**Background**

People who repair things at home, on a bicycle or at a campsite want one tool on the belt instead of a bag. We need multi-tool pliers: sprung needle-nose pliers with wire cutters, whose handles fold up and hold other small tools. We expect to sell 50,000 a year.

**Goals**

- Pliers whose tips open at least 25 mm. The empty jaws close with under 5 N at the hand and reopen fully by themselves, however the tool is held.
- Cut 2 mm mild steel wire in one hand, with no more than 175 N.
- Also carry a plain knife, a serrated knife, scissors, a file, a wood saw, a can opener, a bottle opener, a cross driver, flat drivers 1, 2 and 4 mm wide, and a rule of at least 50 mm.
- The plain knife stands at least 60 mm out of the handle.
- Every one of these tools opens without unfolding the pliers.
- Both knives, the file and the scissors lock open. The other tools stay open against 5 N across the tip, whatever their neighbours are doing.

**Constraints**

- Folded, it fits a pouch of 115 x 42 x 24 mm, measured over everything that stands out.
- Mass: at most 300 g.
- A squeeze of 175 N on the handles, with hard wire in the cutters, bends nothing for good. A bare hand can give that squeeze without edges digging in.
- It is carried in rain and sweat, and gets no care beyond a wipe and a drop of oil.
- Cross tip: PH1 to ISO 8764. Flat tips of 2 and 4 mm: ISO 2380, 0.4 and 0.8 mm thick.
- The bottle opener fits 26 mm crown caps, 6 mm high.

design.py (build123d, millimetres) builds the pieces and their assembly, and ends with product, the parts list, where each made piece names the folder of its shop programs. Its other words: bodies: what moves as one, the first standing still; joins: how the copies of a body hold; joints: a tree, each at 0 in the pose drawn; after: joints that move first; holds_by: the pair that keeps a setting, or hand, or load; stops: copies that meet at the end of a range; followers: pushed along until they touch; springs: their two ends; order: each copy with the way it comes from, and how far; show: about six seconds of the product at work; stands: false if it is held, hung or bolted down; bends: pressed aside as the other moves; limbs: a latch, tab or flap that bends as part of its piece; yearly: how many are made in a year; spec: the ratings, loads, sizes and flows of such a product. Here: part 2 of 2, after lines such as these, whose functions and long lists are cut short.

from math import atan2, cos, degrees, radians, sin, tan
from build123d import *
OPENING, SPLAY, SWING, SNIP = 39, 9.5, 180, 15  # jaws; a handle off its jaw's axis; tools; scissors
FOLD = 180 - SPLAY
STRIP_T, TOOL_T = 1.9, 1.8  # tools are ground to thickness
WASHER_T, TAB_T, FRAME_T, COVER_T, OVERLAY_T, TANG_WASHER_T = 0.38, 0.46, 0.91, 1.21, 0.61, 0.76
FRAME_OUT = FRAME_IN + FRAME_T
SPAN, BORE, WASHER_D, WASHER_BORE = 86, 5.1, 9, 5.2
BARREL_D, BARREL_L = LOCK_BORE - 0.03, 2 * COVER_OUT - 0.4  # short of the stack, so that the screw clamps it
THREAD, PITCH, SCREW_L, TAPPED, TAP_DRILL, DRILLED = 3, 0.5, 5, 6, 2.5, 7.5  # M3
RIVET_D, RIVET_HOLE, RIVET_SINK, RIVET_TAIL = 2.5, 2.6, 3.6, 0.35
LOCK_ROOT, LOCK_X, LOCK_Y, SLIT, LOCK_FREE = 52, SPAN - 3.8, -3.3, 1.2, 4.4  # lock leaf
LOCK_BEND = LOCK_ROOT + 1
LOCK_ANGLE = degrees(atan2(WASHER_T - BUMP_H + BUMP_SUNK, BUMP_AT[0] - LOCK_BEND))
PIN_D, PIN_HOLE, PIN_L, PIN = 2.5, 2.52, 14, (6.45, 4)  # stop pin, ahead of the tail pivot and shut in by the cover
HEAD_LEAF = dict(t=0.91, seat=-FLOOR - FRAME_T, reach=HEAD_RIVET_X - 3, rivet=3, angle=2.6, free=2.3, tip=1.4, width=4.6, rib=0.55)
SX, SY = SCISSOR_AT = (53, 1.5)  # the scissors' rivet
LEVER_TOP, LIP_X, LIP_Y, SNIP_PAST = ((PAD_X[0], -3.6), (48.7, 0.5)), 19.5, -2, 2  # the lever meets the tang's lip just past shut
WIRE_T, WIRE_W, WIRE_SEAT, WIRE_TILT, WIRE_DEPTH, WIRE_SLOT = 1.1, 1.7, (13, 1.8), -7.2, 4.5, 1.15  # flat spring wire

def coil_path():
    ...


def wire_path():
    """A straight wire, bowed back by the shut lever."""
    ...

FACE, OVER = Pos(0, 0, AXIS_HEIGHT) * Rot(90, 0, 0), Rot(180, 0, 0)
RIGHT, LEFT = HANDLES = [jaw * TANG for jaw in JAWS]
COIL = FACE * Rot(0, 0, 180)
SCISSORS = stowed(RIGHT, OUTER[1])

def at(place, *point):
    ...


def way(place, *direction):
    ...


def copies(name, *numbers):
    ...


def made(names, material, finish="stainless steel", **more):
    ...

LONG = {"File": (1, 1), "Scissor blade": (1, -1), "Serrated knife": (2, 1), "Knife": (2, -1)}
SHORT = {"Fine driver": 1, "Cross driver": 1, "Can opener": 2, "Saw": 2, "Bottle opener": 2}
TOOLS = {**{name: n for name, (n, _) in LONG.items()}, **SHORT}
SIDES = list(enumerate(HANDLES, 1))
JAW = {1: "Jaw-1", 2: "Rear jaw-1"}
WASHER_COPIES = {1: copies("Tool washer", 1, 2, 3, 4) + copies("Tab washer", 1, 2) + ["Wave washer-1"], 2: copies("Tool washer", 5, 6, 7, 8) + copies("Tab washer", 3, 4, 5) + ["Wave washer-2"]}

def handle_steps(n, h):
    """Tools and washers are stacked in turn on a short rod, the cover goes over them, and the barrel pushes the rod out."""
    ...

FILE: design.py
def joining_steps(n, h):
    return [{"put": [f"@handle {n}"], "path": [way(h, 0, -0.5, 0), way(h, 25, 0, 0)]},
            {"put": copies("Tang washer", 2 * n - 1, 2 * n), "from": way(h, -1, 0, 0), "travel": 14},
            {"put": copies("Spacer", 2 * n - 1, 2 * n), "from": way(h, -1, 0, 0), "travel": 14},
            {"put": [f"Pivot barrel-{2 * n - 1}"], "from": [0, 1, 0], "travel": 22}, {"put": [f"Pivot screw-{2 * n - 1}"], "from": [0, -1, 0], "travel": 10}]


product = {
    "name": "Folding multi-tool pliers",
    "yearly": 50000,

    "pieces": {
        **made(["Jaw", "Rear jaw"], "stainless steel 420"),
        **made(["Frame", "Scissor lever", *TOOLS], "stainless steel 420"),
        **made(["Cover"], "stainless steel 304", "black paint"),
        **made(["Overlay", "Spacer", "Tab washer", "Tang washer", "Tool washer"], "stainless steel 304"),
        **made(["Pivot screw"], "stainless steel 304", threads=[{"male": True, "d": THREAD, "pitch": PITCH, "from": [0, 0, -PITCH], "to": [0, 0, -SCREW_L]}]),
        **made(["Pivot barrel"], "stainless steel 420", threads=[{"male": False, "d": THREAD, "pitch": PITCH, "from": [0, 0, -BARREL_L], "to": [0, 0, TAPPED - BARREL_L]}]),
        **made(["Jaw rivet", "Scissor rivet", "Flush rivet"], "stainless steel 304", set=True),
        **made(["Head leaf"], "stainless spring steel 301"),
        **made(["Tail leaf", "Jaw spring", "Scissor spring"], "stainless spring steel 301", flexible=True),
        "Wave washer": {"bought": "DIN137 M5", "material": "stainless spring steel 301", "finish": "stainless steel"},
        "Leaf rivet": {"bought": f"RIVET {RIVET_D}x{FRAME_T + HEAD_LEAF['t']:.2f}", "material": "stainless steel 304", "finish": "stainless steel"},
        "Stop pin": {"bought": f"hardened dowel pin ISO 8734 C1, {PIN_D} x {PIN_L}", "material": "stainless steel 420", "finish": "stainless steel"}},
    "bodies": {  # a spring is listed with one of its two bodies, and the round washers, which may turn, with their handle
        "jaw 1": ["Jaw-1", "Jaw rivet-1", "Jaw spring-1"], "jaw 2": ["Rear jaw-1"],
        **{f"handle {n}": [*[f"{name}-{n}" for name in ("Cover", "Frame", "Head leaf", "Tail leaf", "Leaf rivet", "Flush rivet", "Stop pin")], *WASHER_COPIES[n],
                           *[c for name in ("Overlay", "Pivot screw", "Pivot barrel", "Spacer", "Tang washer") for c in copies(name, 2 * n - 1, 2 * n)]] for n, _ in SIDES},
        **{name.lower(): [f"{name}-1"] for name in TOOLS},
        "scissor blade": ["Scissor blade-1", "Scissor spring-1", "Scissor rivet-1"], "scissor lever": ["Scissor lever-1"]},
    "joins": [["Jaw rivet-1", "Jaw-1", "stake"], ["Scissor rivet-1", "Scissor blade-1", "stake"], ["Scissor spring-1", "Scissor blade-1", "glue"],
              *[[f"Pivot screw-{n}", f"Pivot barrel-{n}", "glue"] for n in (1, 2, 3, 4)],  # thread locker
              *[[f"Overlay-{n}", f"Cover-{(n + 1) // 2}", "weld"] for n in (1, 2, 3, 4)],  # spot welds, on a jig with pins through the openings
              *[[f"Flush rivet-{n}", f"Tail leaf-{n}", "stake"] for n, _ in SIDES]],
    "joints": [
        {"name": "squeeze", "type": "hinge", "on": "jaw 1", "moves": "jaw 2", "at": at(FACE, 0, 0, 0), "axis": [0, -1, 0], "range": [0, OPENING]},
        # The head screws only take out side play. The handles also fold with the jaws open, and their rests then shut them
        *[{"name": f"fold {n}", "type": "hinge", "on": f"jaw {n}", "moves": f"handle {n}", "at": at(h, 0, 0, 0), "axis": way(h, 0, 0, 1), "range": [0, FOLD],
           "after": {"squeeze": OPENING}, "holds_by": [f"Head leaf-{n}", JAW[n]]} for n, h in SIDES],
        # Besides its leaf, each tool is held by 0.12 N m of drag from the wave washer
        *[{"name": name.lower(), "type": "hinge", "on": f"handle {n}", "moves": name.lower(), "at": at(HANDLES[n - 1], SPAN, 0, 0), "axis": way(HANDLES[n - 1], 0, 0, 1),
           "range": [0, SWING], "holds_by": [f"Frame-{n}" if name in LONG else f"Tail leaf-{n}", f"{name}-1"]} for name, n in TOOLS.items()],
        {"name": "snip", "type": "hinge", "on": "scissor blade", "moves": "scissor lever", "at": at(SCISSORS, *SCISSOR_AT, 0), "axis": way(RIGHT, 0, 0, 1), "range": [-SNIP_PAST, SNIP],
         "after": {"scissor blade": SWING}}],
    "limbs": [{"name": f"{name.lower()} lock", "of": f"Frame-{n}", "box": [[LOCK_BEND, -9, min(3 * side, 6 * side)], [LOCK_X + 0.3, LOCK_Y + 0.3, max(3 * side, 6 * side)]],
               "at": at(HANDLES[n - 1], LOCK_BEND, LOCK_Y, side * FRAME_OUT), "axis": way(HANDLES[n - 1], 0, side, 0), "range": [-LOCK_FREE, LOCK_ANGLE + 0.4]} for name, (n, side) in LONG.items()]
    + [{"name": f"click {n}", "of": f"Head leaf-{n}", "box": [[0, -3, -1], [17, 3, 3]], "at": at(h, HEAD_LEAF["reach"], -HEAD_LEAF["seat"], 0), "axis": way(h, 0, 0, 1),
        "range": [-HEAD_LEAF["free"], 1.9]} for n, h in SIDES],
    "followers": [{"joint": f"{name.lower()} lock", "between": [f"{name.lower()} lock", f"{name}-1"], "toward": -1} for name in LONG]
    + [{"joint": f"click {n}", "between": [f"click {n}", JAW[n]], "toward": -1} for n, _ in SIDES],
    "stops": [{"joint": "squeeze", "at": angle, "between": [JAW[1], JAW[2]]} for angle in (0, OPENING)]
    + [{"joint": f"fold {n}", "at": angle, "between": [f"Frame-{n}", JAW[jaw]]} for n, _ in SIDES for angle, jaw in ((0, n), (FOLD, 3 - n))]
    + [{"joint": name.lower(), "at": 0, "between": [f"{name}-1", f"Stop pin-{n}"]} for name, n in TOOLS.items()]
    + [{"joint": name.lower(), "at": SWING, "between": [f"{name}-1", f"Stop pin-{n}" if name in LONG else f"Tail leaf-{n}"]} for name, n in TOOLS.items()]
    + [{"joint": "snip", "at": angle, "between": ["Scissor lever-1", "Scissor blade-1"]} for angle in (-SNIP_PAST, SNIP)],
    "bends": [[f"Tail leaf-{n}", f"{name}-1"] for name, n in SHORT.items()],
    "springs": [{"copy": "Jaw spring-1", "from": ["jaw 1", at(COIL, *(coil_path() @ 1))], "to": ["jaw 2", at(COIL, *(coil_path() @ 0))]},
                {"copy": "Scissor spring-1", "from": ["scissor blade", at(SCISSORS, *WIRE_SEAT, TOOL_T / 2)], "to": ["scissor lever", at(SCISSORS * Pos(0, 0, TOOL_T / 2), *(wire_path() @ 1))]}],
    "order": [
        {"put": ["Rear jaw-1"]}, {"put": ["Jaw spring-1"], "from": [0, -1, 0], "travel": 10},  # a thin blade holds it wound until the front jaw is down
        {"put": ["Jaw-1"], "from": [0, -1, 0], "travel": 12}, {"put": ["Jaw rivet-1"], "from": [0, 1, 0], "travel": 12},
        {"group": "scissors", "steps": [
            {"put": ["Scissor blade-1"]}, *[{"put": [f"Scissor {name}-1"], "from": way(SCISSORS, 0, 0, 1), "travel": 8} for name in ("spring", "lever", "rivet")]]},
        *[step for side in SIDES for step in handle_steps(*side) + joining_steps(*side)]],
    "show": [{"move": {"squeeze": OPENING}, "seconds": 0.6}, {"move": {"squeeze": 0}, "seconds": 0.5}, {"move": {"squeeze": OPENING}, "seconds": 0.5},
             {"move": {"fold 1": FOLD, "fold 2": FOLD}, "seconds": 1.4},
             {"move": {"knife": SWING, "scissor blade": SWING, "serrated knife": 60, "saw": 120, "can opener": 90, "bottle opener": 35, "file": 110, "cross driver": 70, "fine driver": 40}, "seconds": 1.8},
             {"move": {"snip": SNIP}, "seconds": 0.5}, {"move": {"snip": 0}, "seconds": 0.5}],
    "stands": False,
    "spec": {"grams": 260, "loads": [{"joint": "squeeze", "newtons": 175}]}}
